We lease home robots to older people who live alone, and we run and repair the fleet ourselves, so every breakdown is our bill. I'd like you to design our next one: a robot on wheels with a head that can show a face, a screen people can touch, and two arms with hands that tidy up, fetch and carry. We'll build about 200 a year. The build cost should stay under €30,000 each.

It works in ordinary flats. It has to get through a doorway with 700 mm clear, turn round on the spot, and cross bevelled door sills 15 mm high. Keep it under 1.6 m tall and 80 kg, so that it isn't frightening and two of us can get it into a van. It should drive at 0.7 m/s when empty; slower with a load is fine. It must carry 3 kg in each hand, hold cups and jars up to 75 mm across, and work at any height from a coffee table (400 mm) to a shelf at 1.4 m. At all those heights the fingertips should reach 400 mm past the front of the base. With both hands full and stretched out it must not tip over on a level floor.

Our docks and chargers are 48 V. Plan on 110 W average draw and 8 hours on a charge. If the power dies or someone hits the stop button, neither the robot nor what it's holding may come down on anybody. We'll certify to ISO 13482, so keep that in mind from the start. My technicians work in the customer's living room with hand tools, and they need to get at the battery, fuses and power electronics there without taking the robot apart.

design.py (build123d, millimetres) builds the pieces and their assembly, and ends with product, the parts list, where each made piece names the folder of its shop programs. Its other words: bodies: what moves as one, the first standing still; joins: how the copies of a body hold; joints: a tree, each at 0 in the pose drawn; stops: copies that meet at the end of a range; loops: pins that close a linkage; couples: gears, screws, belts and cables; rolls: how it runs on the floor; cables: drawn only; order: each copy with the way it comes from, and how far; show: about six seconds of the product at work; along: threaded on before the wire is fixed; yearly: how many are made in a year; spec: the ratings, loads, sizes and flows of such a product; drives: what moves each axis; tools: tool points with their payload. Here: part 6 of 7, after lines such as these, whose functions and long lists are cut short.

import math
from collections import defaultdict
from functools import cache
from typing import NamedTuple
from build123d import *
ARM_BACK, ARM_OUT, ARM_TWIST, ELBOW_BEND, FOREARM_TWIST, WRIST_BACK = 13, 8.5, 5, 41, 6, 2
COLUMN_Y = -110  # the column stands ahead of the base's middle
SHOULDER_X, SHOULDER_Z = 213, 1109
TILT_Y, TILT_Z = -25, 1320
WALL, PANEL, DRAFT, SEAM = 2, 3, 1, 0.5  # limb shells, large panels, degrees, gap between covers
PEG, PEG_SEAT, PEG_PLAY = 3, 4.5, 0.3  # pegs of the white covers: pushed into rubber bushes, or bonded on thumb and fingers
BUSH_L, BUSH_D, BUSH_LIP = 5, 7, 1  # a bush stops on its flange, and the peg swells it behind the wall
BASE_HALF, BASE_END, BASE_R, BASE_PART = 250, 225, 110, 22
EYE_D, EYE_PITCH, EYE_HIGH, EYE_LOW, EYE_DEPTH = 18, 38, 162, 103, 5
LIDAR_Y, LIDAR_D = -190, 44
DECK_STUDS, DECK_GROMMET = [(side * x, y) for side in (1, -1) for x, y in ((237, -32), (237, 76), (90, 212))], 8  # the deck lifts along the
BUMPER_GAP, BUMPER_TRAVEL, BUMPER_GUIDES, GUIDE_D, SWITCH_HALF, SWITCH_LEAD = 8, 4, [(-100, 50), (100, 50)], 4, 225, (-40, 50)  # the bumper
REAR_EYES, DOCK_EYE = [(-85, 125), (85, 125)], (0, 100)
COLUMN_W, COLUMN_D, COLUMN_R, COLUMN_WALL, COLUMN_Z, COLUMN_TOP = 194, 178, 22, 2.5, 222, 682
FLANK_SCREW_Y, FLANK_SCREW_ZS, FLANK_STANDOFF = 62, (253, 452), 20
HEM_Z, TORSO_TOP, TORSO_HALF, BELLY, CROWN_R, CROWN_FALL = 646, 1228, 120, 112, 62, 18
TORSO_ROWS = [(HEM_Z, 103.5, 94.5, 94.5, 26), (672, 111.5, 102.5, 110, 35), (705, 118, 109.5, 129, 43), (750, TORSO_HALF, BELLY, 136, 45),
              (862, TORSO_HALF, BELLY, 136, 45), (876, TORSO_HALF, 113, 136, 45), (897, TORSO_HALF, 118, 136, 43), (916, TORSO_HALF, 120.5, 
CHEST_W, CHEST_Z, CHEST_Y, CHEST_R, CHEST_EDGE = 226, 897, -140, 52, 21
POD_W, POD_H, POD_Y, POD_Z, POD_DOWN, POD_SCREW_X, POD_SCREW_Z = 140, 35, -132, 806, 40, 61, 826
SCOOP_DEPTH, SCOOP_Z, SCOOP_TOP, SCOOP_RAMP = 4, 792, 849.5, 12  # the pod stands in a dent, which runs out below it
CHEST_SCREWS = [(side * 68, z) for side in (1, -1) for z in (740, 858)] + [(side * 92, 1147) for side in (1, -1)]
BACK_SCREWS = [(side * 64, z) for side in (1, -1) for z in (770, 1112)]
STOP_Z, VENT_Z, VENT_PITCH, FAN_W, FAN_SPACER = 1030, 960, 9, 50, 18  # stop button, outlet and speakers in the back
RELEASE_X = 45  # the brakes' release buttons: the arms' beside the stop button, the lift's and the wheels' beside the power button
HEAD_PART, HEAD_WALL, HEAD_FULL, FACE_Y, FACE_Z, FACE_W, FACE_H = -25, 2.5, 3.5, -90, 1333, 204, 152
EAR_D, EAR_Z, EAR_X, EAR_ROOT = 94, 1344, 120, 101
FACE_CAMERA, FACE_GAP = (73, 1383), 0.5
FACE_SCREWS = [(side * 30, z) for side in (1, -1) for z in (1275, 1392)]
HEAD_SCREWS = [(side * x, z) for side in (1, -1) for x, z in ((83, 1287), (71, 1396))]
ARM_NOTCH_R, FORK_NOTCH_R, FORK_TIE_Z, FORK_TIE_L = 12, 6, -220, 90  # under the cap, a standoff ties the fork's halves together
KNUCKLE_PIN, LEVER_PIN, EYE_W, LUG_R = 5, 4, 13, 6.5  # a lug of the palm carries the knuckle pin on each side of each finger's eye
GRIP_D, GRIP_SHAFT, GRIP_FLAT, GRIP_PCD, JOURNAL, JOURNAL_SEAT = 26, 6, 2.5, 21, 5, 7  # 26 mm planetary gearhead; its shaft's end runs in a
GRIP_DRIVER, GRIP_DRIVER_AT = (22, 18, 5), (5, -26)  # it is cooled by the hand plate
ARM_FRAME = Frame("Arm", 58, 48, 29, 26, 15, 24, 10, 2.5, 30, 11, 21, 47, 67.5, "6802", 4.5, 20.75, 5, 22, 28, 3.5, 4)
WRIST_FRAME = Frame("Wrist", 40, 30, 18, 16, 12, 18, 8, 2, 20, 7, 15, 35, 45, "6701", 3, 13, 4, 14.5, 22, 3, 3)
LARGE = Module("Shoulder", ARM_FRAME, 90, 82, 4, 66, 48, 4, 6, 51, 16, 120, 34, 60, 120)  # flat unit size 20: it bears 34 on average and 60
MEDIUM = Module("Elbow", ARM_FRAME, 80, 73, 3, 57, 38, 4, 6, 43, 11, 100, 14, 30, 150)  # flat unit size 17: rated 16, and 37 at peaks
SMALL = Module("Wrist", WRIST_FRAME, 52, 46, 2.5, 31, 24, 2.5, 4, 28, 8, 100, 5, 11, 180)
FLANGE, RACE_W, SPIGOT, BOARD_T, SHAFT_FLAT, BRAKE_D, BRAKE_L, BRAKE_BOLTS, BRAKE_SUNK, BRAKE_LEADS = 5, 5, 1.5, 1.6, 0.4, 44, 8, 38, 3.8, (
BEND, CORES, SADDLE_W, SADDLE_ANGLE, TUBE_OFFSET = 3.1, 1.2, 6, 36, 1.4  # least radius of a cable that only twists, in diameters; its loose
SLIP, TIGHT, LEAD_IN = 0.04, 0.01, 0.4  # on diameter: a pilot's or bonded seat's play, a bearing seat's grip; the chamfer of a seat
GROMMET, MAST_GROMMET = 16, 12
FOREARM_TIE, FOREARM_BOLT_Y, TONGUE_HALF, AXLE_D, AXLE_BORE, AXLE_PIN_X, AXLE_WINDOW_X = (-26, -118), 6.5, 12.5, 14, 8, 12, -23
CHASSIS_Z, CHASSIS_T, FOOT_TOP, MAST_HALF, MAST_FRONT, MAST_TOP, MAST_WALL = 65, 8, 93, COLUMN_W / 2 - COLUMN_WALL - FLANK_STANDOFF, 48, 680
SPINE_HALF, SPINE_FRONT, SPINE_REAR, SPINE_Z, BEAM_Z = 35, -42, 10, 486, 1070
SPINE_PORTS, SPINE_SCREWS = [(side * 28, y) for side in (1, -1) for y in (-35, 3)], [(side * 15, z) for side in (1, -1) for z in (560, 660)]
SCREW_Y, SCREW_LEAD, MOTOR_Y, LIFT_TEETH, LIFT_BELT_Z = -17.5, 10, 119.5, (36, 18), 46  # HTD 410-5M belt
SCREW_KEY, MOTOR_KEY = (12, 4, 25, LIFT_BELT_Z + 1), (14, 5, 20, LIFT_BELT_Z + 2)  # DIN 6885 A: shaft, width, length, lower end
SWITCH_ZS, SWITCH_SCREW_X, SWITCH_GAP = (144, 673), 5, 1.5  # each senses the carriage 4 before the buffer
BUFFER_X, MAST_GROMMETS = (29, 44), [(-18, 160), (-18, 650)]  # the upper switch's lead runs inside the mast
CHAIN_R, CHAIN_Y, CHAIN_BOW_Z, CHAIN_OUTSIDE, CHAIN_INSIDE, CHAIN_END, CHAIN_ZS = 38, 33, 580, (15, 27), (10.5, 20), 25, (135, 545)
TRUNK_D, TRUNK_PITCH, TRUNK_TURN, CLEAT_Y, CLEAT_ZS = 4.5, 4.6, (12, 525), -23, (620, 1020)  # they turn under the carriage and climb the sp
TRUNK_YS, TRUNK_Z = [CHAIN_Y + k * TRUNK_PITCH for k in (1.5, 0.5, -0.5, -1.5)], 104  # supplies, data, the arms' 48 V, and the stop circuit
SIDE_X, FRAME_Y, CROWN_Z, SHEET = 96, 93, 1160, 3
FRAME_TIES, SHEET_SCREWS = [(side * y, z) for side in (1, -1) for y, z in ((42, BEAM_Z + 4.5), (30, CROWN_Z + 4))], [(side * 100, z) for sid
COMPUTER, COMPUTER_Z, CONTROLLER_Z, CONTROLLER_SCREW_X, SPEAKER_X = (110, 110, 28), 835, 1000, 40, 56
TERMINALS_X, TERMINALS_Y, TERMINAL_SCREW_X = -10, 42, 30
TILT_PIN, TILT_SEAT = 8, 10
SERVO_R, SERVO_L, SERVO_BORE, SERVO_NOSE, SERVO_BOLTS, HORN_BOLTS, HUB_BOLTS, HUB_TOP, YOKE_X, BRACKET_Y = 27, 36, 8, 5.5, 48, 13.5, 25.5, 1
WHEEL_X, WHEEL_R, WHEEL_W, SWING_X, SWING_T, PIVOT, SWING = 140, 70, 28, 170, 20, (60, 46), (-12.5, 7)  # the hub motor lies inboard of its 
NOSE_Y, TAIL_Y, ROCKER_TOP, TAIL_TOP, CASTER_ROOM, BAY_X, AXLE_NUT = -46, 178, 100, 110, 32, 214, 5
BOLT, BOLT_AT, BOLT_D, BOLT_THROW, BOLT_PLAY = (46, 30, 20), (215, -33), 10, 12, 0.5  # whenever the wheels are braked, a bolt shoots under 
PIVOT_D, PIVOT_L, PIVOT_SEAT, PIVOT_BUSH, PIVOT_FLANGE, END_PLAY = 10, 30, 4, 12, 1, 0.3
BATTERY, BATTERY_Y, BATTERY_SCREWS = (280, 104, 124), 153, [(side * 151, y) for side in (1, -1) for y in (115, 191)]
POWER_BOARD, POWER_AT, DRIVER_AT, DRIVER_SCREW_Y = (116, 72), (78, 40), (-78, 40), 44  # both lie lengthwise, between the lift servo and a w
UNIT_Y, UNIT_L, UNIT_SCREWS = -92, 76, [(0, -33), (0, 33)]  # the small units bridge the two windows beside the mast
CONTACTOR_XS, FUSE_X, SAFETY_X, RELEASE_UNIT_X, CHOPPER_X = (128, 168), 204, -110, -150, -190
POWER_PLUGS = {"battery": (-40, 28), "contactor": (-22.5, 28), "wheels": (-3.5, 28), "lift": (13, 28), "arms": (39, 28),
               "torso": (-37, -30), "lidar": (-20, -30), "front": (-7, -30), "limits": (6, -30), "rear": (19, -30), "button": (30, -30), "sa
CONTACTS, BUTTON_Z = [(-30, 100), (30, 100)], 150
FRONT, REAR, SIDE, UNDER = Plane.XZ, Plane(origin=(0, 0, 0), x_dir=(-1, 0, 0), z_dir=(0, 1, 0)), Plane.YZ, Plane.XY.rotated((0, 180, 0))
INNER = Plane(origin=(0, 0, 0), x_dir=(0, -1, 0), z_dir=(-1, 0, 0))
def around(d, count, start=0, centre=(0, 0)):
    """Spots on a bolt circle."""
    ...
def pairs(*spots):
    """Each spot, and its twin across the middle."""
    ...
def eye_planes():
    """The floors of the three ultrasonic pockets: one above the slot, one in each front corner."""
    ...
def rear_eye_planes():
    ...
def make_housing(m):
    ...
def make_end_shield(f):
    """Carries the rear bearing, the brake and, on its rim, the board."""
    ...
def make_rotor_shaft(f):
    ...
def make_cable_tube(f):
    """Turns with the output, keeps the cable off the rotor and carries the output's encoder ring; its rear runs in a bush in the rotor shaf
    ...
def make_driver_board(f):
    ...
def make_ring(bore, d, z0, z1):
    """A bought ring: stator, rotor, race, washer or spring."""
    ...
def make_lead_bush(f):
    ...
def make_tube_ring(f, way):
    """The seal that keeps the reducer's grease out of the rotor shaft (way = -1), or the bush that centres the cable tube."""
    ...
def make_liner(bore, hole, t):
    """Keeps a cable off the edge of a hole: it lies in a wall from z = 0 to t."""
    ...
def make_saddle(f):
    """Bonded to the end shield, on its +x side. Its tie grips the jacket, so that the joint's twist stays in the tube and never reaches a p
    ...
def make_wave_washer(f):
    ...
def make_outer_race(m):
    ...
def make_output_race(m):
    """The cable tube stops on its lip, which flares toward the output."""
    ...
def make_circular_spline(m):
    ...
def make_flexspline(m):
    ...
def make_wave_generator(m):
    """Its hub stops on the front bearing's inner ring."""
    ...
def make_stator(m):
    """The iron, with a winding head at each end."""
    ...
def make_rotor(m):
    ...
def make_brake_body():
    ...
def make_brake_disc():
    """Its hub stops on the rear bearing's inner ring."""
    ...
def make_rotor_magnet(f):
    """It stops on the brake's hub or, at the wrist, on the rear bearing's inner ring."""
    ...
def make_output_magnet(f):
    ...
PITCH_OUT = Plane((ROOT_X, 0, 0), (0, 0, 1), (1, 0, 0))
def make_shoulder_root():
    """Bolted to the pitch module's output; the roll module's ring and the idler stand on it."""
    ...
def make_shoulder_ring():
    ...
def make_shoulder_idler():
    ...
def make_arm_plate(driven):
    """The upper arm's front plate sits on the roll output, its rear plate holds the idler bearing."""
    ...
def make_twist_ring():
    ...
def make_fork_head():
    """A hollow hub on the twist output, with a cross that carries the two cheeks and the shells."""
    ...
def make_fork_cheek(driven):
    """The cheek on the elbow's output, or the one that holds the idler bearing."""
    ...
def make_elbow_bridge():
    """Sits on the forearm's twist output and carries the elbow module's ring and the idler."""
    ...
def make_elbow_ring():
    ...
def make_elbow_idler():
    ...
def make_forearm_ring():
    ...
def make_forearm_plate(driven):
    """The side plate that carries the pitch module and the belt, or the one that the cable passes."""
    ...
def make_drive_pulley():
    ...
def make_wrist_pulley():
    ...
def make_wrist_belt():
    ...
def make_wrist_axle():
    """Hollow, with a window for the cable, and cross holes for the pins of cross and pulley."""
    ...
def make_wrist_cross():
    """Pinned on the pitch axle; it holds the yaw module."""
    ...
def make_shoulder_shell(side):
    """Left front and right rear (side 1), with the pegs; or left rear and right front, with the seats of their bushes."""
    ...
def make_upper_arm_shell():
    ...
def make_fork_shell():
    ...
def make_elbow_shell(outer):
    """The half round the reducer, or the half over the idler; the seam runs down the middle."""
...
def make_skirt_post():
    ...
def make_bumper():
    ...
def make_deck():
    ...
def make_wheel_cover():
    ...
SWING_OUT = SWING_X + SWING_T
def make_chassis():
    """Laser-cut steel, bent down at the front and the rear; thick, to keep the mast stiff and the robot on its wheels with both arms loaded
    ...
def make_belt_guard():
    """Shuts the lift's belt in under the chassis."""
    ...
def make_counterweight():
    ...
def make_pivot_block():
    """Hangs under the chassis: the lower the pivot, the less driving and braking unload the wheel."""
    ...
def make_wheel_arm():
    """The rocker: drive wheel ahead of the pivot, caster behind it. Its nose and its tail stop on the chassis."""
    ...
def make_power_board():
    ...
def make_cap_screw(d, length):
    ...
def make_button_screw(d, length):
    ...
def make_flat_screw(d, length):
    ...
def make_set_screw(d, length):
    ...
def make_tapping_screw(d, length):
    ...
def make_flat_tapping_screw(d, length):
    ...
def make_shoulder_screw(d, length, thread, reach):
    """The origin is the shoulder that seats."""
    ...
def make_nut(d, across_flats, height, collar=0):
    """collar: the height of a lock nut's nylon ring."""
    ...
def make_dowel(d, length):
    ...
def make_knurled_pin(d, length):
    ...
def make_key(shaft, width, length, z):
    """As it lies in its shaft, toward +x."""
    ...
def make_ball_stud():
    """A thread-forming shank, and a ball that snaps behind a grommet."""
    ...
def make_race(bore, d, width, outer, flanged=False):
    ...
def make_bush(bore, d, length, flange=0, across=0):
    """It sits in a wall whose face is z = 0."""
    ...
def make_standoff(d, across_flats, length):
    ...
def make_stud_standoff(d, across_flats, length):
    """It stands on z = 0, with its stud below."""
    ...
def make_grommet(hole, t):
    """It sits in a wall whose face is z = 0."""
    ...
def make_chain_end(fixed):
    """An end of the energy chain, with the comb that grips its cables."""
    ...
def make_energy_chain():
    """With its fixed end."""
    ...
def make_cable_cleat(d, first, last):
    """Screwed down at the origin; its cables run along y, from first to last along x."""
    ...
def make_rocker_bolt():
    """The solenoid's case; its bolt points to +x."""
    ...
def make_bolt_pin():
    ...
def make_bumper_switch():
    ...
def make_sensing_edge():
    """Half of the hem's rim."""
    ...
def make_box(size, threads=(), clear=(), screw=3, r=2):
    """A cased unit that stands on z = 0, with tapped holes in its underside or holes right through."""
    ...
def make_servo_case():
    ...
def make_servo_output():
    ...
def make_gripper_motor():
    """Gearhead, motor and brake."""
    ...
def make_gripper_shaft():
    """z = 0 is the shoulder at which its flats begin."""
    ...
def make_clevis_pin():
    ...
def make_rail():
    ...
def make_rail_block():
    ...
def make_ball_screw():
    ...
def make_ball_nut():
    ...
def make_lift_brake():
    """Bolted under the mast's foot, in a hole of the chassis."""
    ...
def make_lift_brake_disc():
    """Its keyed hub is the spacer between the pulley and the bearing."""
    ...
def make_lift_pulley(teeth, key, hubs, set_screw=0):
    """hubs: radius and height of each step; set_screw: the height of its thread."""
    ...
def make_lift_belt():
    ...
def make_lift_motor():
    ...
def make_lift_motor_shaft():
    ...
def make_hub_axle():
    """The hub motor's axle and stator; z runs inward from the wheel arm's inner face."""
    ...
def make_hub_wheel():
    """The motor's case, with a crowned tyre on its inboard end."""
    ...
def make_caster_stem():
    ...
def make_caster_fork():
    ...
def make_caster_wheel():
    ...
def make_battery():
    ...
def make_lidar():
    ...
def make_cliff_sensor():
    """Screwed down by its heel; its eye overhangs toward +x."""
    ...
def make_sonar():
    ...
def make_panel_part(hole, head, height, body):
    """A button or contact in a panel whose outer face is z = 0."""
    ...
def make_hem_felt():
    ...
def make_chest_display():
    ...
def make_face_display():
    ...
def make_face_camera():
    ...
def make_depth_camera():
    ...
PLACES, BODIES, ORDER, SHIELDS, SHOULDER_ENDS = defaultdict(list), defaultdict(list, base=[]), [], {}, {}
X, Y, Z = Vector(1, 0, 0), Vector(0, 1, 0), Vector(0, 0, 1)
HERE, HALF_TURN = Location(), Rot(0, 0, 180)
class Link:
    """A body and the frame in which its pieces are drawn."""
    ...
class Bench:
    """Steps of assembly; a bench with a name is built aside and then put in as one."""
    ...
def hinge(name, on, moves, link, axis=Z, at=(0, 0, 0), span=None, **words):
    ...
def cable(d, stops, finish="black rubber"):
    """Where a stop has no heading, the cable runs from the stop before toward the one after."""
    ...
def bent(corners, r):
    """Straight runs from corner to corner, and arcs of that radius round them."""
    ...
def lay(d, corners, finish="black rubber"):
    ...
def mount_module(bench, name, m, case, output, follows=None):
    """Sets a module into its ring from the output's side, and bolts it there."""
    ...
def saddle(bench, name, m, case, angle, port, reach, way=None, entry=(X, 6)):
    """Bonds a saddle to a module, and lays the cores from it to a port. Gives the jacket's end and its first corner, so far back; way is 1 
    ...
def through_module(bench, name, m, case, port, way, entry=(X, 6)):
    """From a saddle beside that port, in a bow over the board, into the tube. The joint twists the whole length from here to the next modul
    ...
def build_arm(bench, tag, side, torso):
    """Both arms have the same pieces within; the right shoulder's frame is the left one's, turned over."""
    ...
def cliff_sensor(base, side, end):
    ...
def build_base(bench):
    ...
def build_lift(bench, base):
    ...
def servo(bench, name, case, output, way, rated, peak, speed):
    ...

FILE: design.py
def build_torso(bench, torso):
    neck, head = torso.at(HERE, "neck"), torso.at(HERE, "head")
    bench.fit(torso, "Shoulder beam", Z, 20)
    bench.each(torso, "Cap screw M6x25", Plane.XY.offset(BEAM_Z + 9), SPINE_PORTS)
    bench.fit(torso, "Terminal block", Z, 20, Pos(TERMINALS_X, TERMINALS_Y, BEAM_Z + 9))
    bench.each(torso, "Cap screw M3x10", Plane.XY.offset(BEAM_Z + 9 + 4), BEAM_SCREWS, 30)
    crown, pan = Bench("neck drive"), Plane.XY.offset(CROWN_Z)
    plate = crown.fit(torso, "Neck plate")
    servo(crown, "neck pan", torso.at(pan), neck.at(pan), -Z, 1.5, 4, 120)
    crown.each(torso, "Cap screw M3x14", pan.offset(8), around(SERVO_BOLTS, 4, 45))
    rings = crown.bearing("6805", torso.at(pan.offset(SERVO_NOSE)), neck.body, seat=plate)
    crown.fit(neck, "Neck hub", Z, 20, press=rings[1])
    crown.each(neck, "Cap screw M3x10", pan.offset(SERVO_NOSE + 4), around(HORN_BOLTS, 3), 105)
    for tag, side, half in (("left", 1, torso), ("right", -1, torso.at(HALF_TURN))):
        bench.fit(half, "Shoulder wall", X, 20)
        if side > 0:
            bench.take(crown, torso, -X, 20)
        bench.each(half, "Cap screw M5x20", SIDE.offset(SIDE_X + 8), FRAME_TIES)
        output = torso.at(Pos(side * SHOULDER_X, 0, SHOULDER_Z) * Rot(ARM_BACK, 0, 0) * Rot(0, 90 - 90 * side, 0), tag + " shoulder").at(PITCH_OUT)
        name, case, rear = tag + " shoulder pitch", half.at(SHOULDER_CASE), 90 - 90 * side
        mount_module(bench, name, LARGE, case, output, (name, side))
        SHOULDER_ENDS[tag] = saddle(bench, name, LARGE, case, rear + side * 30, rear, 29), through_module(bench, name, LARGE, case, 180 - rear, side)
        bench.fit(half, "Shoulder collar", X, 35, SIDE.shift_origin((0, 0, SHOULDER_Z)))
    chest, inside = Bench("chest plate"), REAR.offset(-FRAME_Y)
    chest.fit(torso, "Chest plate")
    chest.fit(torso, "Motion controller", -Y, 15, FRONT.offset(FRAME_Y + SHEET).location * Pos(0, CONTROLLER_Z))
    chest.each(torso, "Flat screw M3x8", inside, pairs((CONTROLLER_SCREW_X, CONTROLLER_Z)))
    bench.take(chest, torso, -Y, 20)
    bench.each(torso, "Button screw M4x10", FRONT.offset(FRAME_Y + SHEET), SHEET_SCREWS)
    front = Bench("torso front")
    shell = front.fit(torso, "Torso front")
    front.fit(torso, "Chest display", -Y, 15, glue=front.fit(torso, "Display gasket", -Y, 15, glue=shell))
    pod = Bench("camera pod")
    cover = pod.fit(torso, "Camera pod")
    pod.fit(torso, "Depth camera", -POD.z_dir, 45, glue=cover)
    front.take(pod, torso, -Y, 20)
    front.each(torso, "Tapping screw 2.9x9.5", REAR.offset(PANEL + SCOOP_DEPTH - BELLY), pairs((POD_SCREW_X, POD_SCREW_Z)))
    for half in (torso, torso.at(HALF_TURN)):
        front.fit(half, "Flank strip", -X, 15, glue=shell)
    front.fit(torso, "Hem felt", Y, 15, glue=shell)
    front.fit(torso, "Sensing edge", -Z, 15, glue=shell)
    bench.take(front, torso, -Y, 200)
    bench.each(torso, "Flat tapping screw 2.9x13", inside, CHEST_SCREWS)
    back, rear = Bench("back plate"), REAR.offset(FRAME_Y + SHEET)
    back.fit(torso, "Back plate", place=HALF_TURN)
    back.fit(torso, "Computer", Y, 15, rear.location * Pos(0, COMPUTER_Z))
    back.each(torso, "Speaker", rear, pairs((SPEAKER_X, VENT_Z)), 15)
    back.each(torso, "Flat screw M3x8", FRONT.offset(-FRAME_Y), computer_spots() + pairs((SPEAKER_X, VENT_Z)))
    back.each(torso, "Fan spacer", rear, fan_spots(), 15)
    back.fit(torso, "Fan", Y, 15, rear.location * Pos(0, VENT_Z, FAN_SPACER))
    back.each(torso, "Cap screw M3x25", rear.offset(FAN_SPACER + 4), fan_spots(), 45)
    bench.take(back, torso, Y, 20)
    bench.each(torso, "Button screw M4x10", rear, SHEET_SCREWS)
    cover = Bench("torso back")
    shell = cover.fit(torso, "Torso back", place=HALF_TURN)
    cover.fit(torso, "Hem felt", -Y, 15, HALF_TURN, glue=shell)
    cover.fit(torso, "Sensing edge", -Z, 15, HALF_TURN, glue=shell)
    cover.panel_part(torso, "Release button", "Panel nut M19", REAR.offset(TORSO_ROWS[-1][3]), [(RELEASE_X, STOP_Z)])
    cover.panel_part(torso, "Stop button", "Panel nut M22", REAR.offset(TORSO_ROWS[-1][3]), [(0, STOP_Z)])
    bench.take(cover, torso, Y, 200)
    bench.each(torso, "Button screw M3x6", rear.offset(2.5), BACK_SCREWS, 50)
    # neck and head
    tilt = Plane((YOKE_X, *TILT_AXIS), (0, 1, 0), (1, 0, 0))
    bench.fit(neck, "Neck", Z, 35)
    yoke = bench.fit(neck, "Neck yoke", Z, 40)
    bench.each(neck, "Neck grommet", Plane.XY.offset(YOKE_Z + SHEET), [(0, 0)], 10, press=yoke)
    bench.each(neck, "Cap screw M3x12", Plane.XY.offset(YOKE_Z + SHEET), around(HUB_BOLTS, 4, 45))
    servo(bench, "neck tilt", neck.at(tilt), head.at(tilt).at(Rot(0, 0, -60)), -Z, 1.5, 4, 90)
    bench.each(neck, "Button screw M3x8", tilt.offset(SHEET), around(SERVO_BOLTS, 4, 45))
    frame, idle = Bench("head bracket"), INNER.shift_origin((0, *TILT_AXIS))
    bracket = frame.fit(head, "Head bracket")
    frame.fit(head, "Tilt bush", X, 10, SIDE.shift_origin((0, *TILT_AXIS)).offset(-BRACKET_X), press=bracket)
    frame.each(head, "Microphone array", REAR.offset(BRACKET_Y + SHEET), [(0, 1372)], 15)
    frame.each(head, "Button screw M3x8", REAR.offset(BRACKET_Y + SHEET + 4), [(0, 1372)], 20)
    face = Bench("face")
    shell = face.fit(head, "Head front")
    face.fit(head, "Face display", -Y, 15, glue=shell)
    face.fit(head, "Face camera", Y, 15, glue=shell)
    bench.take(frame, head, -Y, 90)
    bench.each(head, "Button screw M3x8", tilt.offset(SERVO_NOSE + SHEET), around(HORN_BOLTS + 4, 3))
    pivot = Bench("tilt pivot")
    pivot.fit(neck, "Tilt screw", place=idle.offset(YOKE_X + SHEET))
    pivot.fit(neck, "Tilt spring", X, 25, idle.offset(BRACKET_X + SHEET))  # its friction holds the head without power
    bench.take(pivot, neck, -X, 25)
    bench.fit(neck, "Lock nut M5", X, 10, idle.offset(YOKE_X).rotated((0, 0, 180)))
    bench.take(face, head, -Y, 100)
    bench.each(head, "Tapping screw 2.9x13", REAR.offset(BRACKET_Y + SHEET), FACE_SCREWS)
    bench.fit(head, "Head back", Y, 100)
    bench.each(head, "Tapping screw 2.9x9.5", REAR.offset(HEAD_PART + HEAD_WALL), HEAD_SCREWS, 95)
    for side, plane in ((1, SIDE), (-1, INNER)):
        bench.fit(head, "Ear", X * side, 25, plane.shift_origin((0, HEAD_PART, EAR_Z)).offset(EAR_ROOT), glue=shell)
    hinge("neck pan", "torso", "neck", torso, Z, (0, 0, CROWN_Z), (-80, 80))
    hinge("neck tilt", "neck", "head", torso, X, (YOKE_X, *TILT_AXIS), (-20, 35))


def wire_base(base):
    """Gives the four trunk cables' ways from the base to the foot of the energy chain."""
    def plug(name, aside=0):
        return POWER_AT[0] - POWER_PLUGS[name][1], POWER_AT[1] + POWER_PLUGS[name][0] + aside, DECK_PLATE + 12

    def up(start, z, *corners):
        """Straight up from a terminal to that height, and on by these corners; one without a height lies at the same."""
        return base.via(start, (*start[:2], z), *((*corner, z)[:3] for corner in corners))

    def over(start, z, end, *corners):
        return up(start, z, *corners, end[:2], end)

    def eye(plane, u):
        return base.at(plane).via((u, 0, -PANEL - 5), (u, 0, -PANEL - 13))

    def cliff(side, end, v):
        return cliff_sensor(base, side, end).via((12, side * v, 10), (12, side * v, 19))

    unit = lambda x, dx, dy, height=42: (x + dx, UNIT_Y + dy, DECK_PLATE + height)
    driver = lambda dx, dy: (DRIVER_AT[0] + dx, DRIVER_AT[1] + dy, DECK_PLATE + 30)
    column, red, pack, (first, second) = base.at(Pos(0, COLUMN_Y, 0)), "red rubber", BATTERY_Y - BATTERY[1] / 2, CONTACTOR_XS
    # the motors' rail
    lay(5, up(unit(FUSE_X, 5, 24, 24), 188, (125, 40), (125, pack)), red)
    lay(5, over(unit(FUSE_X, -5, 24, 24), 180, plug("battery", 3.6)), red)
    lay(5, up(plug("battery", -3.6), 190, (plug("battery")[0], pack)))
    lay(5, over(plug("contactor", -3.6), 160, unit(first, -8, 22), (95, -16)), red)
    lay(5, over(unit(first, 6, 22), 132, unit(second, -2, 22)), red)
    lay(5, over(unit(second, 10, 22), 170, plug("contactor", 3.6)), red)
    lay(5, over(plug("wheels"), 130, driver(22, 15), (20, 55)))
    lay(5, over(driver(-20, -40), 168, unit(CHOPPER_X, 0, 22, 30)), red)
    lay(5, up(plug("lift"), 158, (10, 72), (10, COLUMN_Y + MOTOR_Y + 30)))
    lay(2.5, column.via((0, SCREW_Y - 26.5, DECK_PLATE), (0, SCREW_Y - 26.5, 82), (-20, -52, 82), (-72, -52, 82), (-86, 40, 82), (-86, 100, 178), (-50, MOTOR_Y, 178), (-30, MOTOR_Y, 178)))
    for tag, side, height in (("left", 1, 178), ("right", -1, 170)):
        rocker, x, z = Link(tag + " wheel arm"), SWING_X + SWING_T / 2 + 6, ROCKER_TOP + 2.75
        motor = rocker.via(*((side * u, y, w) for u, y, w in ((SWING_OUT + AXLE_NUT + 0.5, BASE_PART, WHEEL_R), (BAY_X - 6, BASE_PART, WHEEL_R), (BAY_X - 6, BASE_PART, z), (x, PIVOT[0] - 18, z), (x, PIVOT[0] + 20, z))))
        end = driver(side * 20, 36)
        lay(4, motor + base.via((side * x, PIVOT[0] + 20, height), (*end[:2], height), end))
    bolt = lambda side: (side * (BOLT_AT[0] + 8), BOLT_AT[1] + side * 8, DECK_PLATE + BOLT[2])
    lay(2.5, over(bolt(1), 195, driver(22, 26), (100, 66)))
    lay(2.5, over(bolt(-1), 176, driver(-22, -20)))
    # stopping and releasing
    lay(3.5, over(plug("safety"), 150, unit(SAFETY_X, 8, 22), (70, 92), (-116, 92), (-116, -30)))
    lay(3, base.via(unit(SAFETY_X, 18, -3, 23), unit(first, -18, -3, 23)))
    lay(3, base.via(unit(SAFETY_X, 18, -3, 27), unit(first, -28, -3, 27), unit(first, -28, -3, 56), unit(second, 0, -3, 56), unit(second, 0, -3)))
    lay(2.5, over(unit(SAFETY_X, 0, 22), 128, driver(-24, -50)))
    lay(3.5, over(unit(SAFETY_X, -8, 8), 128, unit(RELEASE_UNIT_X, 8, 8)))
    lay(2.5, over(unit(RELEASE_UNIT_X, 10, 22), 138, driver(-10, -48)))
    lay(2.5, up(unit(RELEASE_UNIT_X, 2, 22), 186, (-60, 20), (-30, 20)))
    lay(2.5, up(unit(RELEASE_UNIT_X, -4, 22), BUTTON_Z + 10, (-154, 213), (-RELEASE_X - 30, 213, BUTTON_Z), (-RELEASE_X - 9.5, 213, BUTTON_Z)))
    lay(2.5, up(unit(RELEASE_UNIT_X, -10, 22), BUTTON_Z - 19, (-196, -30), (-196, 130), (-160, 208), (RELEASE_X, 208), (RELEASE_X, 213, BUTTON_Z - 9.5)))
    lay(2.5, base.via(*((SWITCH_LEAD[0], y, z) for y, z in ((-BASE_END, SWITCH_LEAD[1]), (13 - BASE_END, SWITCH_LEAD[1]), (13 - BASE_END, 80))), unit(SAFETY_X, 0, -68, 7), unit(SAFETY_X, 0, -UNIT_L / 2, 7)))
    # sensors, the power button and the charging contacts
    lay(3.5, up(plug("lidar"), 112, (82, -26), (82, -60, 84), (84, -150, 84), (60, LIDAR_Y, 84), (25, LIDAR_Y, 84)))
    (high, left, right), behind = eye_planes(), rear_eye_planes()
    lay(2.5, up(plug("front"), 100, (92, 15), (90, -60, 88), (92, -145, 88), (180, -150, EYE_LOW)) + eye(left, 14)[::-1])
    lay(2.5, eye(left, -8)[:1] + base.via((183, -170, EYE_LOW), (172, -192, 94)) + cliff(1, -1, 3)[::-1])
    lay(2.5, cliff(1, -1, -3) + base.via((175, -200, 92), (120, -165, 92), (40, -158, 100), (-40, -158, 100), (-120, -165, 92), (-175, -200, 92)) + cliff(-1, -1, -3)[::-1])
    lay(2.5, eye(right, 8)[:1] + base.via((-183, -170, EYE_LOW), (-172, -192, 94)) + cliff(-1, -1, 3)[::-1])
    lay(2.5, eye(right, -14) + base.via((-180, -150, EYE_LOW), (-88, -140, EYE_LOW), (-88, -140, EYE_HIGH)) + eye(high, -8)[::-1])
    lay(2.5, up(plug("rear"), 156, (146, 90), (146, 150, 135), (202, 180, 135)) + cliff(1, 1, -3)[::-1])
    for side, plane in zip((-1, 1), behind):
        lay(2.5, cliff(side, 1, 3) + base.via((side * 170, 205, 100)) + eye(plane, side * -14)[::-1])
        lay(2.5, eye(plane, side * 14) + base.via((side * 25, 207, 122), (side * 5, 213, DOCK_EYE[1] + 6)))
    switch = lambda x, y, z: (x, COLUMN_Y + MAST_FRONT - y, z)
    lay(2.5, up(plug("limits"), 98, (118, 32), (118, -10), (103, -40), (103, COLUMN_Y + 21), switch(0, 27, 98), switch(0, 27, SWITCH_ZS[0] - 6)))
    (x, low), (_, top) = MAST_GROMMETS
    lay(2.5, base.via(*(switch(*p) for p in ((0, 12, SWITCH_ZS[0] + 6), (0, 12, low), (x, 12, low), (x, -16, low), (x, -16, top), (x, 12, top), (0, 12, top), (0, 12, SWITCH_ZS[1] - 6)))))
    lay(3, up(plug("button"), 165, (152, 100), (152, 213, 171), (0, 213, 171), (0, 213, BUTTON_Z + 9.5)))
    for side in (1, -1):
        lay(3, base.via((side * 38, BASE_END - 10, 100), (side * 55, BASE_END - 10, 100), (side * 62, BATTERY_Y + BATTERY[1] / 2, 100)), red if side > 0 else "black rubber")
    lanes = [COLUMN_Y + y for y in TRUNK_YS]
    feeds = [up(start, z, turn, (turn[0], y, TRUNK_Z)) for start, z, turn, y in zip((plug("torso", 2.5), plug("torso", -2.5), plug("arms")), (140, 134, 128), ((87, -14), (92, -20), (97, -20)), lanes)]
    return [feed + base.via((CHAIN_R, y, TRUNK_Z), (CHAIN_R, y, CHAIN_ZS[0])) for feed, y in zip(feeds + [base.via((SAFETY_X + 18, lanes[-1], TRUNK_Z))], lanes)]


def wire_torso(torso, feeds):
    """The trunk cables up to the terminal block on the shoulder beam, and from it to the arms, the computer, the controller and the head."""
    neck, head, mast, top = torso.at(HERE, "neck"), torso.at(HERE, "head"), torso.at(HERE, "base"), BEAM_Z + 9
    terminal = lambda x, row, z: torso.via(*((TERMINALS_X + x, TERMINALS_Y + 4 * row, w) for w in (top + 18, z)))
    computer, controller = lambda x, y=104: torso.via((x, y, COMPUTER_Z + COMPUTER[1] / 2)), lambda x: torso.via((x, -106, CONTROLLER_Z + 35))
    for k, (feed, y) in enumerate(zip(feeds, TRUNK_YS)):
        r, riser, z = y - TRUNK_TURN[0], 2 * TRUNK_TURN[0] - y, 1134 - 5 * k
        bow = mast.via(*((x, y, w) for x, w in ((CHAIN_R, CHAIN_ZS[0]), (CHAIN_R, CHAIN_BOW_Z + CHAIN_R), (-CHAIN_R, CHAIN_BOW_Z + CHAIN_R)))) + torso.via((-CHAIN_R, y, CHAIN_ZS[1] + CHAIN_END))
        turn = torso.via(*((-CHAIN_R, u, w) for u, w in ((y, CHAIN_ZS[1]), (y, TRUNK_TURN[1] - r), (riser, TRUNK_TURN[1] - r), (riser, CLEAT_ZS[0]))))
        climb = torso.via((-CHAIN_R, riser, CLEAT_ZS[0]), (-CHAIN_R, riser, CLEAT_ZS[1] + 12), (-46, riser, BEAM_Z - 6), (-46, riser, z)) + terminal(-9 - 5 * k, -1, z)[::-1]
        cable(TRUNK_D, bent(feed, BEND * TRUNK_D) + bent(bow, CHAIN_R) + bent(turn, r) + bent(climb, BEND * TRUNK_D))
    for tag, x in (("left", 22), ("right", -3)):
        lay(4, terminal(x, -1, 1150) + SHOULDER_ENDS[tag][0][::-1])
    lay(5, terminal(-14, 1, 1115) + torso.via((-31, 103, 1115)) + computer(-31, 103))
    lay(5, terminal(4, -1, 1114) + torso.via((-22, -106, 1105)) + controller(-22))
    lay(3, terminal(6, 1, 1110) + torso.via((0, 112, 1110), (0, 112, STOP_Z + 11)))
    lay(2.5, terminal(-19, 1, 1108) + torso.via((-38, 100, 1108), (-RELEASE_X, 126, 1080), (-RELEASE_X, 126, STOP_Z + 9.5)))
    lay(2.5, terminal(11, 1, 1138) + torso.via((-8, SERVO_R - 1, CROWN_Z - 22)))
    for end, x, z in ((1, -24, 1110), (-1, -8, 1150)):  # each sensing edge's lead stays outside the column, and comes in through the shoulder's wall
        flank = torso.via((-COLUMN_W / 2 - 2.2, end * 12, HEM_Z), (-COLUMN_W / 2 - 2.2, end * 12, 680), (-110, end * 30, 730), (-110, end * 64, 1060), (-110, end * 64, 1110), (-75, end * 64, 1110))
        lay(2, flank + torso.via((-75, -40, z), (-75, 40, z)) * (end < 0) + terminal(x, 1, z)[::-1])
    lay(4, controller(31) + torso.via((31, -106, 1100), (34, 103, 1100)) + computer(34, 103))
    for side in (1, -1):
        cable(2.5, computer(side * 48, 112) + torso.via((side * 54, 112, 912), (side * SPEAKER_X, 112, VENT_Z - 28)))
    cable(2.5, computer(0, 118) + torso.via((0, 120, VENT_Z - FAN_W / 2)))
    cable(3, controller(10) + torso.via((10, -114, 1062), (10, CHEST_Y + 7, 1080)))
    lay(3.5, torso.via((-10, -106, CONTROLLER_Z - 35), (0, -102.5, 900), (20, -102.5, 828), (20, -114, 821)))
    up = lambda y: torso.via((0, y, CROWN_Z - SERVO_L), heading=Z) + neck.via((0, y, CROWN_Z + 14), (0, y, YOKE_Z + 10), heading=Z)
    cable(3, bent(torso.via((8, SERVO_R - 1, CROWN_Z - 22), (8, SERVO_R + 9, CROWN_Z - 22), (8, SERVO_R + 9, 1106), (0, 2, 1106), (0, 2, CROWN_Z - SERVO_L)), BEND * 3) + up(2) + neck.via((4.5, -2, 1291), (14, TILT_Y + 13, TILT_Z - 24)))
    cable(4, bent(controller(0) + torso.via((0, -106, 1106), (0, -1.8, 1106), (0, -1.8, CROWN_Z - SERVO_L)), BEND * 4) + up(-1.8) + neck.via((-9, 0, 1299), (-18, -12, 1318)) + head.via((-14, -55, 1326), (-10, FACE_Y + 6, 1326)))
    lay(2.5, head.via((60, FACE_Y + 6, 1360), (60, -72, 1360), (FACE_CAMERA[0], -72, FACE_CAMERA[1]), (FACE_CAMERA[0], FACE_Y + 9, FACE_CAMERA[1])))
    cable(2.5, head.via((-52, FACE_Y + 6, 1358), (-48, -70, 1364), (-30, BRACKET_Y + 6, 1372)))


line = Bench()
base = build_base(line)
torso = build_lift(line, base)
build_torso(line, torso)
build_arm(line, "left", 1, torso)
build_arm(line, "right", -1, torso)
wire_torso(torso, wire_base(base))


def copies(piece, shape):
    return [place * shape for place in PLACES[piece]]


if __name__ == "__main__":
    assembly = Compound(children=[
        *copies("Chassis", make_chassis()),  # Chassis
        *copies("Counterweight", make_counterweight()),  # Counterweight
        *copies("Pivot block", make_pivot_block()),  # Pivot block
        *copies("Wheel arm", make_wheel_arm()),  # Wheel arm
        *copies("Power board", make_power_board()),  # Power board
        *copies("Mast foot", make_mast_foot()),  # Mast foot
        *copies("Bearing retainer", make_bearing_retainer()),  # Bearing retainer
        *copies("Mast", make_mast()),  # Mast
        *copies("Nut plate", make_nut_plate()),  # Nut plate
        *copies("Spine", make_spine()),  # Spine
        *copies("Carriage", make_carriage()),  # Carriage
        *copies("Mast cap", make_mast_cap()),  # Mast cap
        *copies("Belt guard", make_belt_guard()),  # Belt guard
        *copies("Skirt rear", make_skirt(1)),  # Skirt rear
        *copies("Skirt post", make_skirt_post()),  # Skirt post
        *copies("Wheel cover", make_wheel_cover()),  # Wheel cover
        *copies("Skirt front", make_skirt(-1)),  # Skirt front
        *copies("Bumper", make_bumper()),  # Bumper
        *copies("Deck", make_deck()),  # Deck
        *copies("Column", make_column()),  # Column
        *copies("Column groove", make_groove()),  # Column groove
        *copies("Shoulder beam", make_shoulder_beam()),  # Shoulder beam
        *copies("Neck plate", make_neck_plate()),  # Neck plate
        *copies("Neck hub", make_neck_hub()),  # Neck hub
        *copies("Shoulder wall", make_shoulder_wall()),  # Shoulder wall
        *copies("Shoulder housing", make_housing(LARGE)),  # Shoulder housing
        *copies("Arm rotor shaft", make_rotor_shaft(ARM_FRAME)),  # Arm rotor shaft
        *copies("Arm end shield", make_end_shield(ARM_FRAME)),  # Arm end shield
        *copies("Arm cable tube", make_cable_tube(ARM_FRAME)),  # Arm cable tube
        *copies("Arm driver board", make_driver_board(ARM_FRAME)),  # Arm driver board
        *copies("Shoulder collar", make_shoulder_collar()),  # Shoulder collar

        *copies("Chest plate", make_chest_plate(True)),  # Chest plate
        *copies("Torso front", make_torso_front()),  # Torso front
        *copies("Display gasket", make_display_gasket()),  # Display gasket
        *copies("Camera pod", make_camera_pod()),  # Camera pod
        *copies("Flank strip", make_flank_strip()),  # Flank strip
        *copies("Back plate", make_chest_plate(False)),  # Back plate
        *copies("Torso back", make_torso_back()),  # Torso back
        *copies("Neck", make_neck()),  # Neck
        *copies("Neck yoke", make_neck_yoke()),  # Neck yoke
        *copies("Head bracket", make_head_bracket()),  # Head bracket
        *copies("Head front", make_head_front()),  # Head front
        *copies("Head back", make_head_back()),  # Head back
        *copies("Ear", make_ear()),  # Ear
        *copies("Shoulder root", make_shoulder_root()),  # Shoulder root
        *copies("Shoulder ring", make_shoulder_ring()),  # Shoulder ring
        *copies("Shoulder idler", make_shoulder_idler()),  # Shoulder idler
        *copies("Shoulder shell", make_shoulder_shell(1)),  # Shoulder shell
        *copies("Shoulder shell mirrored", make_shoulder_shell(-1)),  # Shoulder shell mirrored
        *copies("Arm plate front", make_arm_plate(True)),  # Arm plate front
        *copies("Twist ring", make_twist_ring()),  # Twist ring
        *copies("Arm plate rear", make_arm_plate(False)),  # Arm plate rear
        *copies("Elbow housing", make_housing(MEDIUM)),  # Elbow housing
        *copies("Fork head", make_fork_head()),  # Fork head
        *copies("Fork cheek driven", make_fork_cheek(True)),  # Fork cheek driven
        *copies("Forearm ring", make_forearm_ring()),  # Forearm ring
        *copies("Wrist housing", make_housing(SMALL)),  # Wrist housing
        *copies("Wrist rotor shaft", make_rotor_shaft(WRIST_FRAME)),  # Wrist rotor shaft
        *copies("Wrist end shield", make_end_shield(WRIST_FRAME)),  # Wrist end shield
        *copies("Wrist cable tube", make_cable_tube(WRIST_FRAME)),  # Wrist cable tube
        *copies("Wrist driver board", make_driver_board(WRIST_FRAME)),  # Wrist driver board
        *copies("Belt plate", make_forearm_plate(True)),  # Belt plate
        *copies("Wrist cross", make_wrist_cross()),  # Wrist cross
        *copies("Wrist axle", make_wrist_axle()),  # Wrist axle
        *copies("Wrist shell front", make_wrist_shell(-1)),  # Wrist shell front
        *copies("Wrist shell rear", make_wrist_shell(1)),  # Wrist shell rear
        *copies("Cable plate", make_forearm_plate(False)),  # Cable plate
        *copies("Wrist pulley", make_wrist_pulley()),  # Wrist pulley
        *copies("Drive pulley", make_drive_pulley()),  # Drive pulley
        *copies("Forearm shell front", make_forearm_shell(-1)),  # Forearm shell front
        *copies("Forearm shell rear", make_forearm_shell(1)),  # Forearm shell rear
        *copies("Forearm cover", make_forearm_cover()),  # Forearm cover
        *copies("Cheek cover", make_cheek_cover()),  # Cheek cover
        *copies("Left hand plate", make_hand_plate(1)),  # Left hand plate
        *copies("Left palm", make_palm(1)),  # Left palm
        *copies("Crank", make_crank()),  # Crank
        *copies("Fingers", make_fingers()),  # Fingers
        *copies("Fingertip", make_fingertip()),  # Fingertip
        *copies("Tip pad", make_tip_pad()),  # Tip pad
        *copies("Tip link", make_tip_link()),  # Tip link
        *copies("Finger link", make_finger_link()),  # Finger link
        *copies("Finger pad", make_finger_pad()),  # Finger pad
        *copies("Finger cover", make_finger_cover()),  # Finger cover
        *copies("Thumb", make_thumb()),  # Thumb
        *copies("Thumb link", make_thumb_link()),  # Thumb link
        *copies("Thumb pad", make_thumb_pad()),  # Thumb pad
        *copies("Thumb cover", make_thumb_cover()),  # Thumb cover
        *copies("Left palm cover", make_palm_cover(1)),  # Left palm cover
        *copies("Left palm back", make_palm_back(1)),  # Left palm back
        *copies("Elbow bridge", make_elbow_bridge()),  # Elbow bridge
        *copies("Elbow ring", make_elbow_ring()),  # Elbow ring
        *copies("Elbow idler", make_elbow_idler()),  # Elbow idler
        *copies("Elbow shell outer", make_elbow_shell(True)),  # Elbow shell outer
        *copies("Elbow shell inner", make_elbow_shell(False)),  # Elbow shell inner
        *copies("Fork cheek idler", make_fork_cheek(False)),  # Fork cheek idler
        *copies("Fork shell", make_fork_shell()),  # Fork shell
        *copies("Fork cap", make_fork_cap()),  # Fork cap
        *copies("Upper arm shell", make_upper_arm_shell()),  # Upper arm shell
        *copies("Upper arm cover", make_upper_arm_cover()),  # Upper arm cover
        *copies("Fork cover", make_fork_cover()),  # Fork cover
        *copies("Right hand plate", make_hand_plate(-1)),  # Right hand plate
        *copies("Right palm", make_palm(-1)),  # Right palm
        *copies("Right palm cover", make_palm_cover(-1)),  # Right palm cover
        *copies("Right palm back", make_palm_back(-1)),  # Right palm back
        *copies("Caster stem", make_caster_stem()),  # Caster stem
        *copies("Caster fork", make_caster_fork()),  # Caster fork
        *copies("Caster wheel", make_caster_wheel()),  # Caster wheel
        *copies("Lock nut M10", make_nut(10, 16, 8.4, 3)),  # Lock nut M10
        *copies("Axle nut", make_nut(10, 17, AXLE_NUT)),  # Axle nut
        *copies("Pivot bush", make_bush(PIVOT_D + 0.03, PIVOT_BUSH + SLIP, 9, PIVOT_FLANGE, 18)),  # Pivot bush
        *copies("Hub motor axle", make_hub_axle()),  # Hub motor axle
        *copies("Hub motor wheel", make_hub_wheel()),  # Hub motor wheel
        *copies("Pivot screw", make_shoulder_screw(PIVOT_D, PIVOT_L, 8, 13)),  # Pivot screw
        *copies("Rocker bolt", make_rocker_bolt()),  # Rocker bolt
        *copies("Rocker bolt pin", make_bolt_pin()),  # Rocker bolt pin
        *copies("Battery", make_battery()),  # Battery
        *copies("Wheel driver", make_box((64, 112, 30), clear=[(0, -DRIVER_SCREW_Y), (0, DRIVER_SCREW_Y)], screw=4)),  # Wheel driver
        *copies("Contactor", make_box((36, UNIT_L, 42), clear=UNIT_SCREWS, screw=4)),  # Contactor
        *copies("Safety controller", make_box((36, UNIT_L, 42), clear=UNIT_SCREWS, screw=4)),  # Safety controller
        *copies("Brake release unit", make_box((36, UNIT_L, 42), clear=UNIT_SCREWS, screw=4)),  # Brake release unit
        *copies("Braking chopper", make_box((36, UNIT_L, 30), clear=UNIT_SCREWS, screw=4)),  # Braking chopper
        *copies("Main fuse", make_box((24, UNIT_L, 24), clear=UNIT_SCREWS, screw=4)),  # Main fuse
        *copies("Board spacer", make_ring(3.2, 6, 0, 6)),  # Board spacer
        *copies("Lidar", make_lidar()),  # Lidar
        *copies("Cliff sensor", make_cliff_sensor()),  # Cliff sensor
        *copies("Bearing 3201 outer", make_race(12, 32, 16, True)),  # Bearing 3201 outer
        *copies("Bearing 3201 inner", make_race(12, 32, 16, False)),  # Bearing 3201 inner
        *copies("Mast grommet", make_grommet(MAST_GROMMET, MAST_WALL)),  # Mast grommet
        *copies("Energy chain", make_energy_chain()),  # Energy chain
        *copies("Energy chain end", make_chain_end(False)),  # Energy chain end
        *copies("Column standoff", make_stud_standoff(3, 5.5, FLANK_STANDOFF)),  # Column standoff
        *copies("Profile rail", make_rail()),  # Profile rail
        *copies("Rail block", make_rail_block()),  # Rail block
        *copies("Limit switch", make_box((18, 12, MAST_FRONT - SPINE_REAR - 8 - SWITCH_GAP), clear=pairs((SWITCH_SCREW_X, 0)))),  # Limit switch
        *copies("Buffer", make_ring(0, 10, -3, 0)),  # Buffer
        *copies("Ball screw", make_ball_screw()),  # Ball screw
        *copies("Ball nut", make_ball_nut()),  # Ball nut
        *copies("Lift servo", make_lift_motor()),  # Lift servo
        *copies("Lift servo shaft", make_lift_motor_shaft()),  # Lift servo shaft
        *copies("Motor key", make_key(*MOTOR_KEY)),  # Motor key
        *copies("Motor pulley", make_lift_pulley(LIFT_TEETH[1], MOTOR_KEY, [(13, 23.5)], 20)),  # Motor pulley
        *copies("Wide washer M5", make_ring(5.3, 15, 0, 1.2)),  # Wide washer M5
        *copies("Lock nut M5", make_nut(5, 8, 4.7, 1.5)),  # Lock nut M5
        *copies("Nut M2.5", make_nut(2.5, 5, 2)),  # Nut M2.5
        *copies("Screw key", make_key(*SCREW_KEY)),  # Screw key
        *copies("Lift brake magnet", make_lift_brake()),  # Lift brake magnet
        *copies("Lift brake disc", make_lift_brake_disc()),  # Lift brake disc
        *copies("Lift pulley", make_lift_pulley(LIFT_TEETH[0], SCREW_KEY, [])),  # Lift pulley
        *copies("Ball screw lock nut", make_nut(12, 19, 7)),  # Ball screw lock nut
        *copies("Lift belt", make_lift_belt()),  # Lift belt
        *copies("Deck grommet", make_grommet(DECK_GROMMET, PANEL)),  # Deck grommet
        *copies("Charging contact", make_panel_part(16, 22, 1.5, 10)),  # Charging contact
        *copies("Dock receiver", make_panel_part(16, 20, 1.5, 10)),  # Dock receiver
        *copies("Panel nut M16", make_nut(16, 19, 3)),  # Panel nut M16
        *copies("Power button", make_panel_part(19, 22, 2, 14)),  # Power button
        *copies("Release button", make_panel_part(19, 22, 2, 14)),  # Release button
        *copies("Freewheel button", make_panel_part(19, 22, 2, 14)),  # Freewheel button
        *copies("Panel nut M19", make_nut(19, 22, 3)),  # Panel nut M19
        *copies("Ultrasonic sensor", make_sonar()),  # Ultrasonic sensor
        *copies("Insert M3", make_ring(3, 4, -4, 0)),  # Insert M3
        *copies("Bumper switch", make_bumper_switch()),  # Bumper switch
        *copies("Bumper screw", make_shoulder_screw(GUIDE_D, CHASSIS_T + BUMPER_TRAVEL, 3, 4)),  # Bumper screw
        *copies("Ball stud", make_ball_stud()),  # Ball stud
        *copies("Terminal block", make_box((70, 16, 18), clear=pairs((TERMINAL_SCREW_X, 0)))),  # Terminal block
        *copies("Cable cleat", make_cable_cleat(TRUNK_D, *(2 * TRUNK_TURN[0] - CHAIN_Y - CLEAT_Y + k * TRUNK_PITCH for k in (-1.5, 1.5)))),  # Cable cleat
        *copies("Cable clip", make_cable_cleat(4, 6, 6)),  # Cable clip
        *copies("Neck servo", make_servo_case()),  # Neck servo
        *copies("Neck servo output", make_servo_output()),  # Neck servo output
        *copies("Bearing 6805 outer", make_race(25, 37, 7, True)),  # Bearing 6805 outer
        *copies("Bearing 6805 inner", make_race(25, 37, 7, False)),  # Bearing 6805 inner
        *copies("Bearing 6802 outer", make_race(15, 24, 5, True)),  # Bearing 6802 outer
        *copies("Bearing 6802 inner", make_race(15, 24, 5, False)),  # Bearing 6802 inner
        *copies("Shoulder stator", make_stator(LARGE)),  # Shoulder stator
        *copies("Shoulder rotor", make_rotor(LARGE)),  # Shoulder rotor
        *copies("Arm wave washer", make_wave_washer(ARM_FRAME)),  # Arm wave washer
        *copies("Arm lead bush", make_lead_bush(ARM_FRAME)),  # Arm lead bush
        *copies("Arm shaft seal", make_tube_ring(ARM_FRAME, -1)),  # Arm shaft seal
        *copies("Arm tube bush", make_tube_ring(ARM_FRAME, 1)),  # Arm tube bush
        *copies("Arm board liner", make_liner(ARM_FRAME.tube - 2, ARM_FRAME.tube - 1, BOARD_T)),  # Arm board liner
        *copies("Arm cable saddle", make_saddle(ARM_FRAME)),  # Arm cable saddle
        *copies("Brake magnet", make_brake_body()),  # Brake magnet
        *copies("Brake disc", make_brake_disc()),  # Brake disc
        *copies("Arm rotor encoder ring", make_rotor_magnet(ARM_FRAME)),  # Arm rotor encoder ring
        *copies("Shoulder output bearing outer", make_outer_race(LARGE)),  # Shoulder output bearing outer
        *copies("Shoulder output bearing inner", make_output_race(LARGE)),  # Shoulder output bearing inner
        *copies("Shoulder circular spline", make_circular_spline(LARGE)),  # Shoulder circular spline
        *copies("Shoulder flexspline", make_flexspline(LARGE)),  # Shoulder flexspline
        *copies("Shoulder wave generator", make_wave_generator(LARGE)),  # Shoulder wave generator
        *copies("Arm output encoder ring", make_output_magnet(ARM_FRAME)),  # Arm output encoder ring
        *copies("Computer", make_box(COMPUTER, pairs((48, -48), (48, 48)))),  # Computer
        *copies("Chest display", make_chest_display()),  # Chest display
        *copies("Depth camera", make_depth_camera()),  # Depth camera
        *copies("Motion controller", make_box((100, 70, 22), pairs((CONTROLLER_SCREW_X, 0)))),  # Motion controller
        *copies("Speaker", make_box((36, 56, 26), [(0, 0)], r=8)),  # Speaker
        *copies("Fan", make_box((FAN_W, FAN_W, 15), clear=pairs((20, -20), (20, 20)), r=4)),  # Fan
        *copies("Fan spacer", make_ring(3.2, 6, 0, FAN_SPACER)),  # Fan spacer
        *copies("Hem felt", make_hem_felt()),  # Hem felt
        *copies("Sensing edge", make_sensing_edge()),  # Sensing edge
        *copies("Stop button", make_panel_part(22, 40, 16, 32)),  # Stop button
        *copies("Panel nut M22", make_nut(22, 27, 4)),  # Panel nut M22
        *copies("Neck grommet", make_grommet(GROMMET, SHEET)),  # Neck grommet
        *copies("Tilt bush", make_bush(TILT_PIN + 0.03, TILT_SEAT + 0.05, SHEET, 2.4, 15)),  # Tilt bush
        *copies("Microphone array", make_box((60, 20, 6), clear=[(0, 0)])),  # Microphone array
        *copies("Face display", make_face_display()),  # Face display
        *copies("Face camera", make_face_camera()),  # Face camera
        *copies("Tilt screw", make_shoulder_screw(TILT_PIN, 6, 5, 10)),  # Tilt screw
        *copies("Tilt spring", make_ring(TILT_PIN + 0.2, 16, 0, 0.5)),  # Tilt spring
        *copies("Bearing 6803 outer", make_race(17, 26, 5, True)),  # Bearing 6803 outer
        *copies("Bearing 6803 inner", make_race(17, 26, 5, False)),  # Bearing 6803 inner
        *copies("Elbow stator", make_stator(MEDIUM)),  # Elbow stator
        *copies("Elbow rotor", make_rotor(MEDIUM)),  # Elbow rotor
        *copies("Elbow output bearing outer", make_outer_race(MEDIUM)),  # Elbow output bearing outer
        *copies("Elbow output bearing inner", make_output_race(MEDIUM)),  # Elbow output bearing inner
        *copies("Elbow circular spline", make_circular_spline(MEDIUM)),  # Elbow circular spline
        *copies("Elbow flexspline", make_flexspline(MEDIUM)),  # Elbow flexspline
        *copies("Elbow wave generator", make_wave_generator(MEDIUM)),  # Elbow wave generator
        *copies("Bearing 6701 outer", make_race(12, 18, 4, True)),  # Bearing 6701 outer
        *copies("Bearing 6701 inner", make_race(12, 18, 4, False)),  # Bearing 6701 inner
        *copies("Wrist stator", make_stator(SMALL)),  # Wrist stator
        *copies("Wrist rotor", make_rotor(SMALL)),  # Wrist rotor
        *copies("Wrist wave washer", make_wave_washer(WRIST_FRAME)),  # Wrist wave washer
        *copies("Wrist lead bush", make_lead_bush(WRIST_FRAME)),  # Wrist lead bush
        *copies("Wrist shaft seal", make_tube_ring(WRIST_FRAME, -1)),  # Wrist shaft seal
        *copies("Wrist tube bush", make_tube_ring(WRIST_FRAME, 1)),  # Wrist tube bush
        *copies("Wrist board liner", make_liner(WRIST_FRAME.tube - 2, WRIST_FRAME.tube - 1, BOARD_T)),  # Wrist board liner
        *copies("Wrist cable saddle", make_saddle(WRIST_FRAME)),  # Wrist cable saddle
        *copies("Axle liner", make_liner(AXLE_BORE - 1.4, AXLE_BORE, 3)),  # Axle liner
        *copies("Wrist rotor encoder ring", make_rotor_magnet(WRIST_FRAME)),  # Wrist rotor encoder ring
        *copies("Wrist output bearing outer", make_outer_race(SMALL)),  # Wrist output bearing outer
        *copies("Wrist output bearing inner", make_output_race(SMALL)),  # Wrist output bearing inner
        *copies("Wrist circular spline", make_circular_spline(SMALL)),  # Wrist circular spline
        *copies("Wrist flexspline", make_flexspline(SMALL)),  # Wrist flexspline
        *copies("Wrist wave generator", make_wave_generator(SMALL)),  # Wrist wave generator
        *copies("Wrist output encoder ring", make_output_magnet(WRIST_FRAME)),  # Wrist output encoder ring
        *copies("Bearing F6801 outer", make_race(12, 21, 5, True, True)),  # Bearing F6801 outer
        *copies("Bearing F6801 inner", make_race(12, 21, 5, False)),  # Bearing F6801 inner
        *copies("Cable bush", make_ring(4.8, 6 + SLIP, -3, 0)),  # Cable bush
        *copies("Wrist belt", make_wrist_belt()),  # Wrist belt
        *copies("Peg bush", make_bush(PEG - 0.3, PEG_SEAT + 0.2, BUSH_L, BUSH_LIP, BUSH_D)),  # Peg bush
        *copies("Fork standoff", make_standoff(3, 5.5, FORK_TIE_L)),  # Fork standoff
        *copies("Gripper gearmotor", make_gripper_motor()),  # Gripper gearmotor
        *copies("Gripper gearmotor shaft", make_gripper_shaft()),  # Gripper gearmotor shaft
        *copies("Gripper driver", make_box(GRIP_DRIVER)),  # Gripper driver
        *copies("Knurled pin 2.5x12", make_knurled_pin(2.5, 12)),  # Knurled pin 2.5x12
        *copies("Knurled pin 3x65", make_knurled_pin(3, 65)),  # Knurled pin 3x65
        *copies("Knurled pin 3x10", make_knurled_pin(3, 10)),  # Knurled pin 3x10
        *copies("Knurled pin 4x12", make_knurled_pin(LEVER_PIN, 12)),  # Knurled pin 4x12
        *copies("Knurled pin 5x80", make_knurled_pin(KNUCKLE_PIN, 80)),  # Knurled pin 5x80
        *copies("Knurled pin 2.5x70", make_knurled_pin(2.5, 70)),  # Knurled pin 2.5x70
        *copies("Knurled pin 4x20", make_knurled_pin(4, 20)),  # Knurled pin 4x20
        *copies("Crank pin", make_clevis_pin()),  # Crank pin
        *copies("Journal bush", make_bush(JOURNAL + 0.03, JOURNAL_SEAT + SLIP, 6)),  # Journal bush
        *copies("Button screw M3x6", make_button_screw(3, 6)),  # Button screw M3x6
        *copies("Button screw M3x8", make_button_screw(3, 8)),  # Button screw M3x8
        *copies("Button screw M4x10", make_button_screw(4, 10)),  # Button screw M4x10
        *copies("Cap screw M2x20", make_cap_screw(2, 20)),  # Cap screw M2x20
        *copies("Cap screw M2.5x8", make_cap_screw(2.5, 8)),  # Cap screw M2.5x8
        *copies("Cap screw M2.5x10", make_cap_screw(2.5, 10)),  # Cap screw M2.5x10
        *copies("Cap screw M2.5x14", make_cap_screw(2.5, 14)),  # Cap screw M2.5x14
        *copies("Cap screw M2.5x20", make_cap_screw(2.5, 20)),  # Cap screw M2.5x20
        *copies("Cap screw M2.5x25", make_cap_screw(2.5, 25)),  # Cap screw M2.5x25
        *copies("Cap screw M2.5x30", make_cap_screw(2.5, 30)),  # Cap screw M2.5x30
        *copies("Cap screw M3x8", make_cap_screw(3, 8)),  # Cap screw M3x8
        *copies("Cap screw M3x10", make_cap_screw(3, 10)),  # Cap screw M3x10
        *copies("Cap screw M3x12", make_cap_screw(3, 12)),  # Cap screw M3x12
        *copies("Cap screw M3x14", make_cap_screw(3, 14)),  # Cap screw M3x14
        *copies("Cap screw M3x16", make_cap_screw(3, 16)),  # Cap screw M3x16
        *copies("Cap screw M3x25", make_cap_screw(3, 25)),  # Cap screw M3x25
        *copies("Cap screw M4x10", make_cap_screw(4, 10)),  # Cap screw M4x10
        *copies("Cap screw M4x12", make_cap_screw(4, 12)),  # Cap screw M4x12
        *copies("Cap screw M4x14", make_cap_screw(4, 14)),  # Cap screw M4x14
        *copies("Cap screw M4x16", make_cap_screw(4, 16)),  # Cap screw M4x16
        *copies("Cap screw M4x25", make_cap_screw(4, 25)),  # Cap screw M4x25
        *copies("Cap screw M5x14", make_cap_screw(5, 14)),  # Cap screw M5x14
        *copies("Cap screw M5x16", make_cap_screw(5, 16)),  # Cap screw M5x16
        *copies("Cap screw M5x20", make_cap_screw(5, 20)),  # Cap screw M5x20
        *copies("Cap screw M5x25", make_cap_screw(5, 25)),  # Cap screw M5x25
        *copies("Cap screw M6x12", make_cap_screw(6, 12)),  # Cap screw M6x12
        *copies("Cap screw M6x20", make_cap_screw(6, 20)),  # Cap screw M6x20
        *copies("Cap screw M6x25", make_cap_screw(6, 25)),  # Cap screw M6x25
        *copies("Cap screw M8x20", make_cap_screw(8, 20)),  # Cap screw M8x20
        *copies("Cap screw M8x45", make_cap_screw(8, 45)),  # Cap screw M8x45
        *copies("Flat screw M3x8", make_flat_screw(3, 8)),  # Flat screw M3x8
        *copies("Flat screw M3x10", make_flat_screw(3, 10)),  # Flat screw M3x10
        *copies("Flat screw M3x12", make_flat_screw(3, 12)),  # Flat screw M3x12
        *copies("Flat screw M3x16", make_flat_screw(3, 16)),  # Flat screw M3x16
        *copies("Flat screw M4x12", make_flat_screw(4, 12)),  # Flat screw M4x12
        *copies("Flat screw M6x16", make_flat_screw(6, 16)),  # Flat screw M6x16
        *copies("Flat screw M8x20", make_flat_screw(8, 20)),  # Flat screw M8x20
        *copies("Pin 2.5x10", make_dowel(2.5, 10)),  # Pin 2.5x10
        *copies("Pin 3x24", make_dowel(3, 24)),  # Pin 3x24
        *copies("Pin 3x30", make_dowel(3, 30)),  # Pin 3x30
        *copies("Pin 4x12", make_dowel(4, 12)),  # Pin 4x12
        *copies("Pin 4x28", make_dowel(4, 28)),  # Pin 4x28
        *copies("Set screw M2.5x4", make_set_screw(2.5, 4)),  # Set screw M2.5x4
        *copies("Set screw M4x6", make_set_screw(4, 6)),  # Set screw M4x6
        *copies("Tapping screw 2.9x9.5", make_tapping_screw(2.9, 9.5)),  # Tapping screw 2.9x9.5
        *copies("Tapping screw 2.9x13", make_tapping_screw(2.9, 13)),  # Tapping screw 2.9x13
        *copies("Tapping screw 2.9x16", make_tapping_screw(2.9, 16)),  # Tapping screw 2.9x16
        *copies("Flat tapping screw 2.9x13", make_flat_tapping_screw(2.9, 13)),  # Flat tapping screw 2.9x13
    ])

ALLOY, PROFILE, STEEL, DARK, RUBBER = "aluminium 6061-T6", "aluminium 6063-T6", "steel", "#26272b plastic", "black rubber"
WHITE, GREY, SLATE, RED, YELLOW = "#ececee paint", "#9fa0a5 paint", "#76777d paint", "#c8402f paint", "#e3b92c paint"
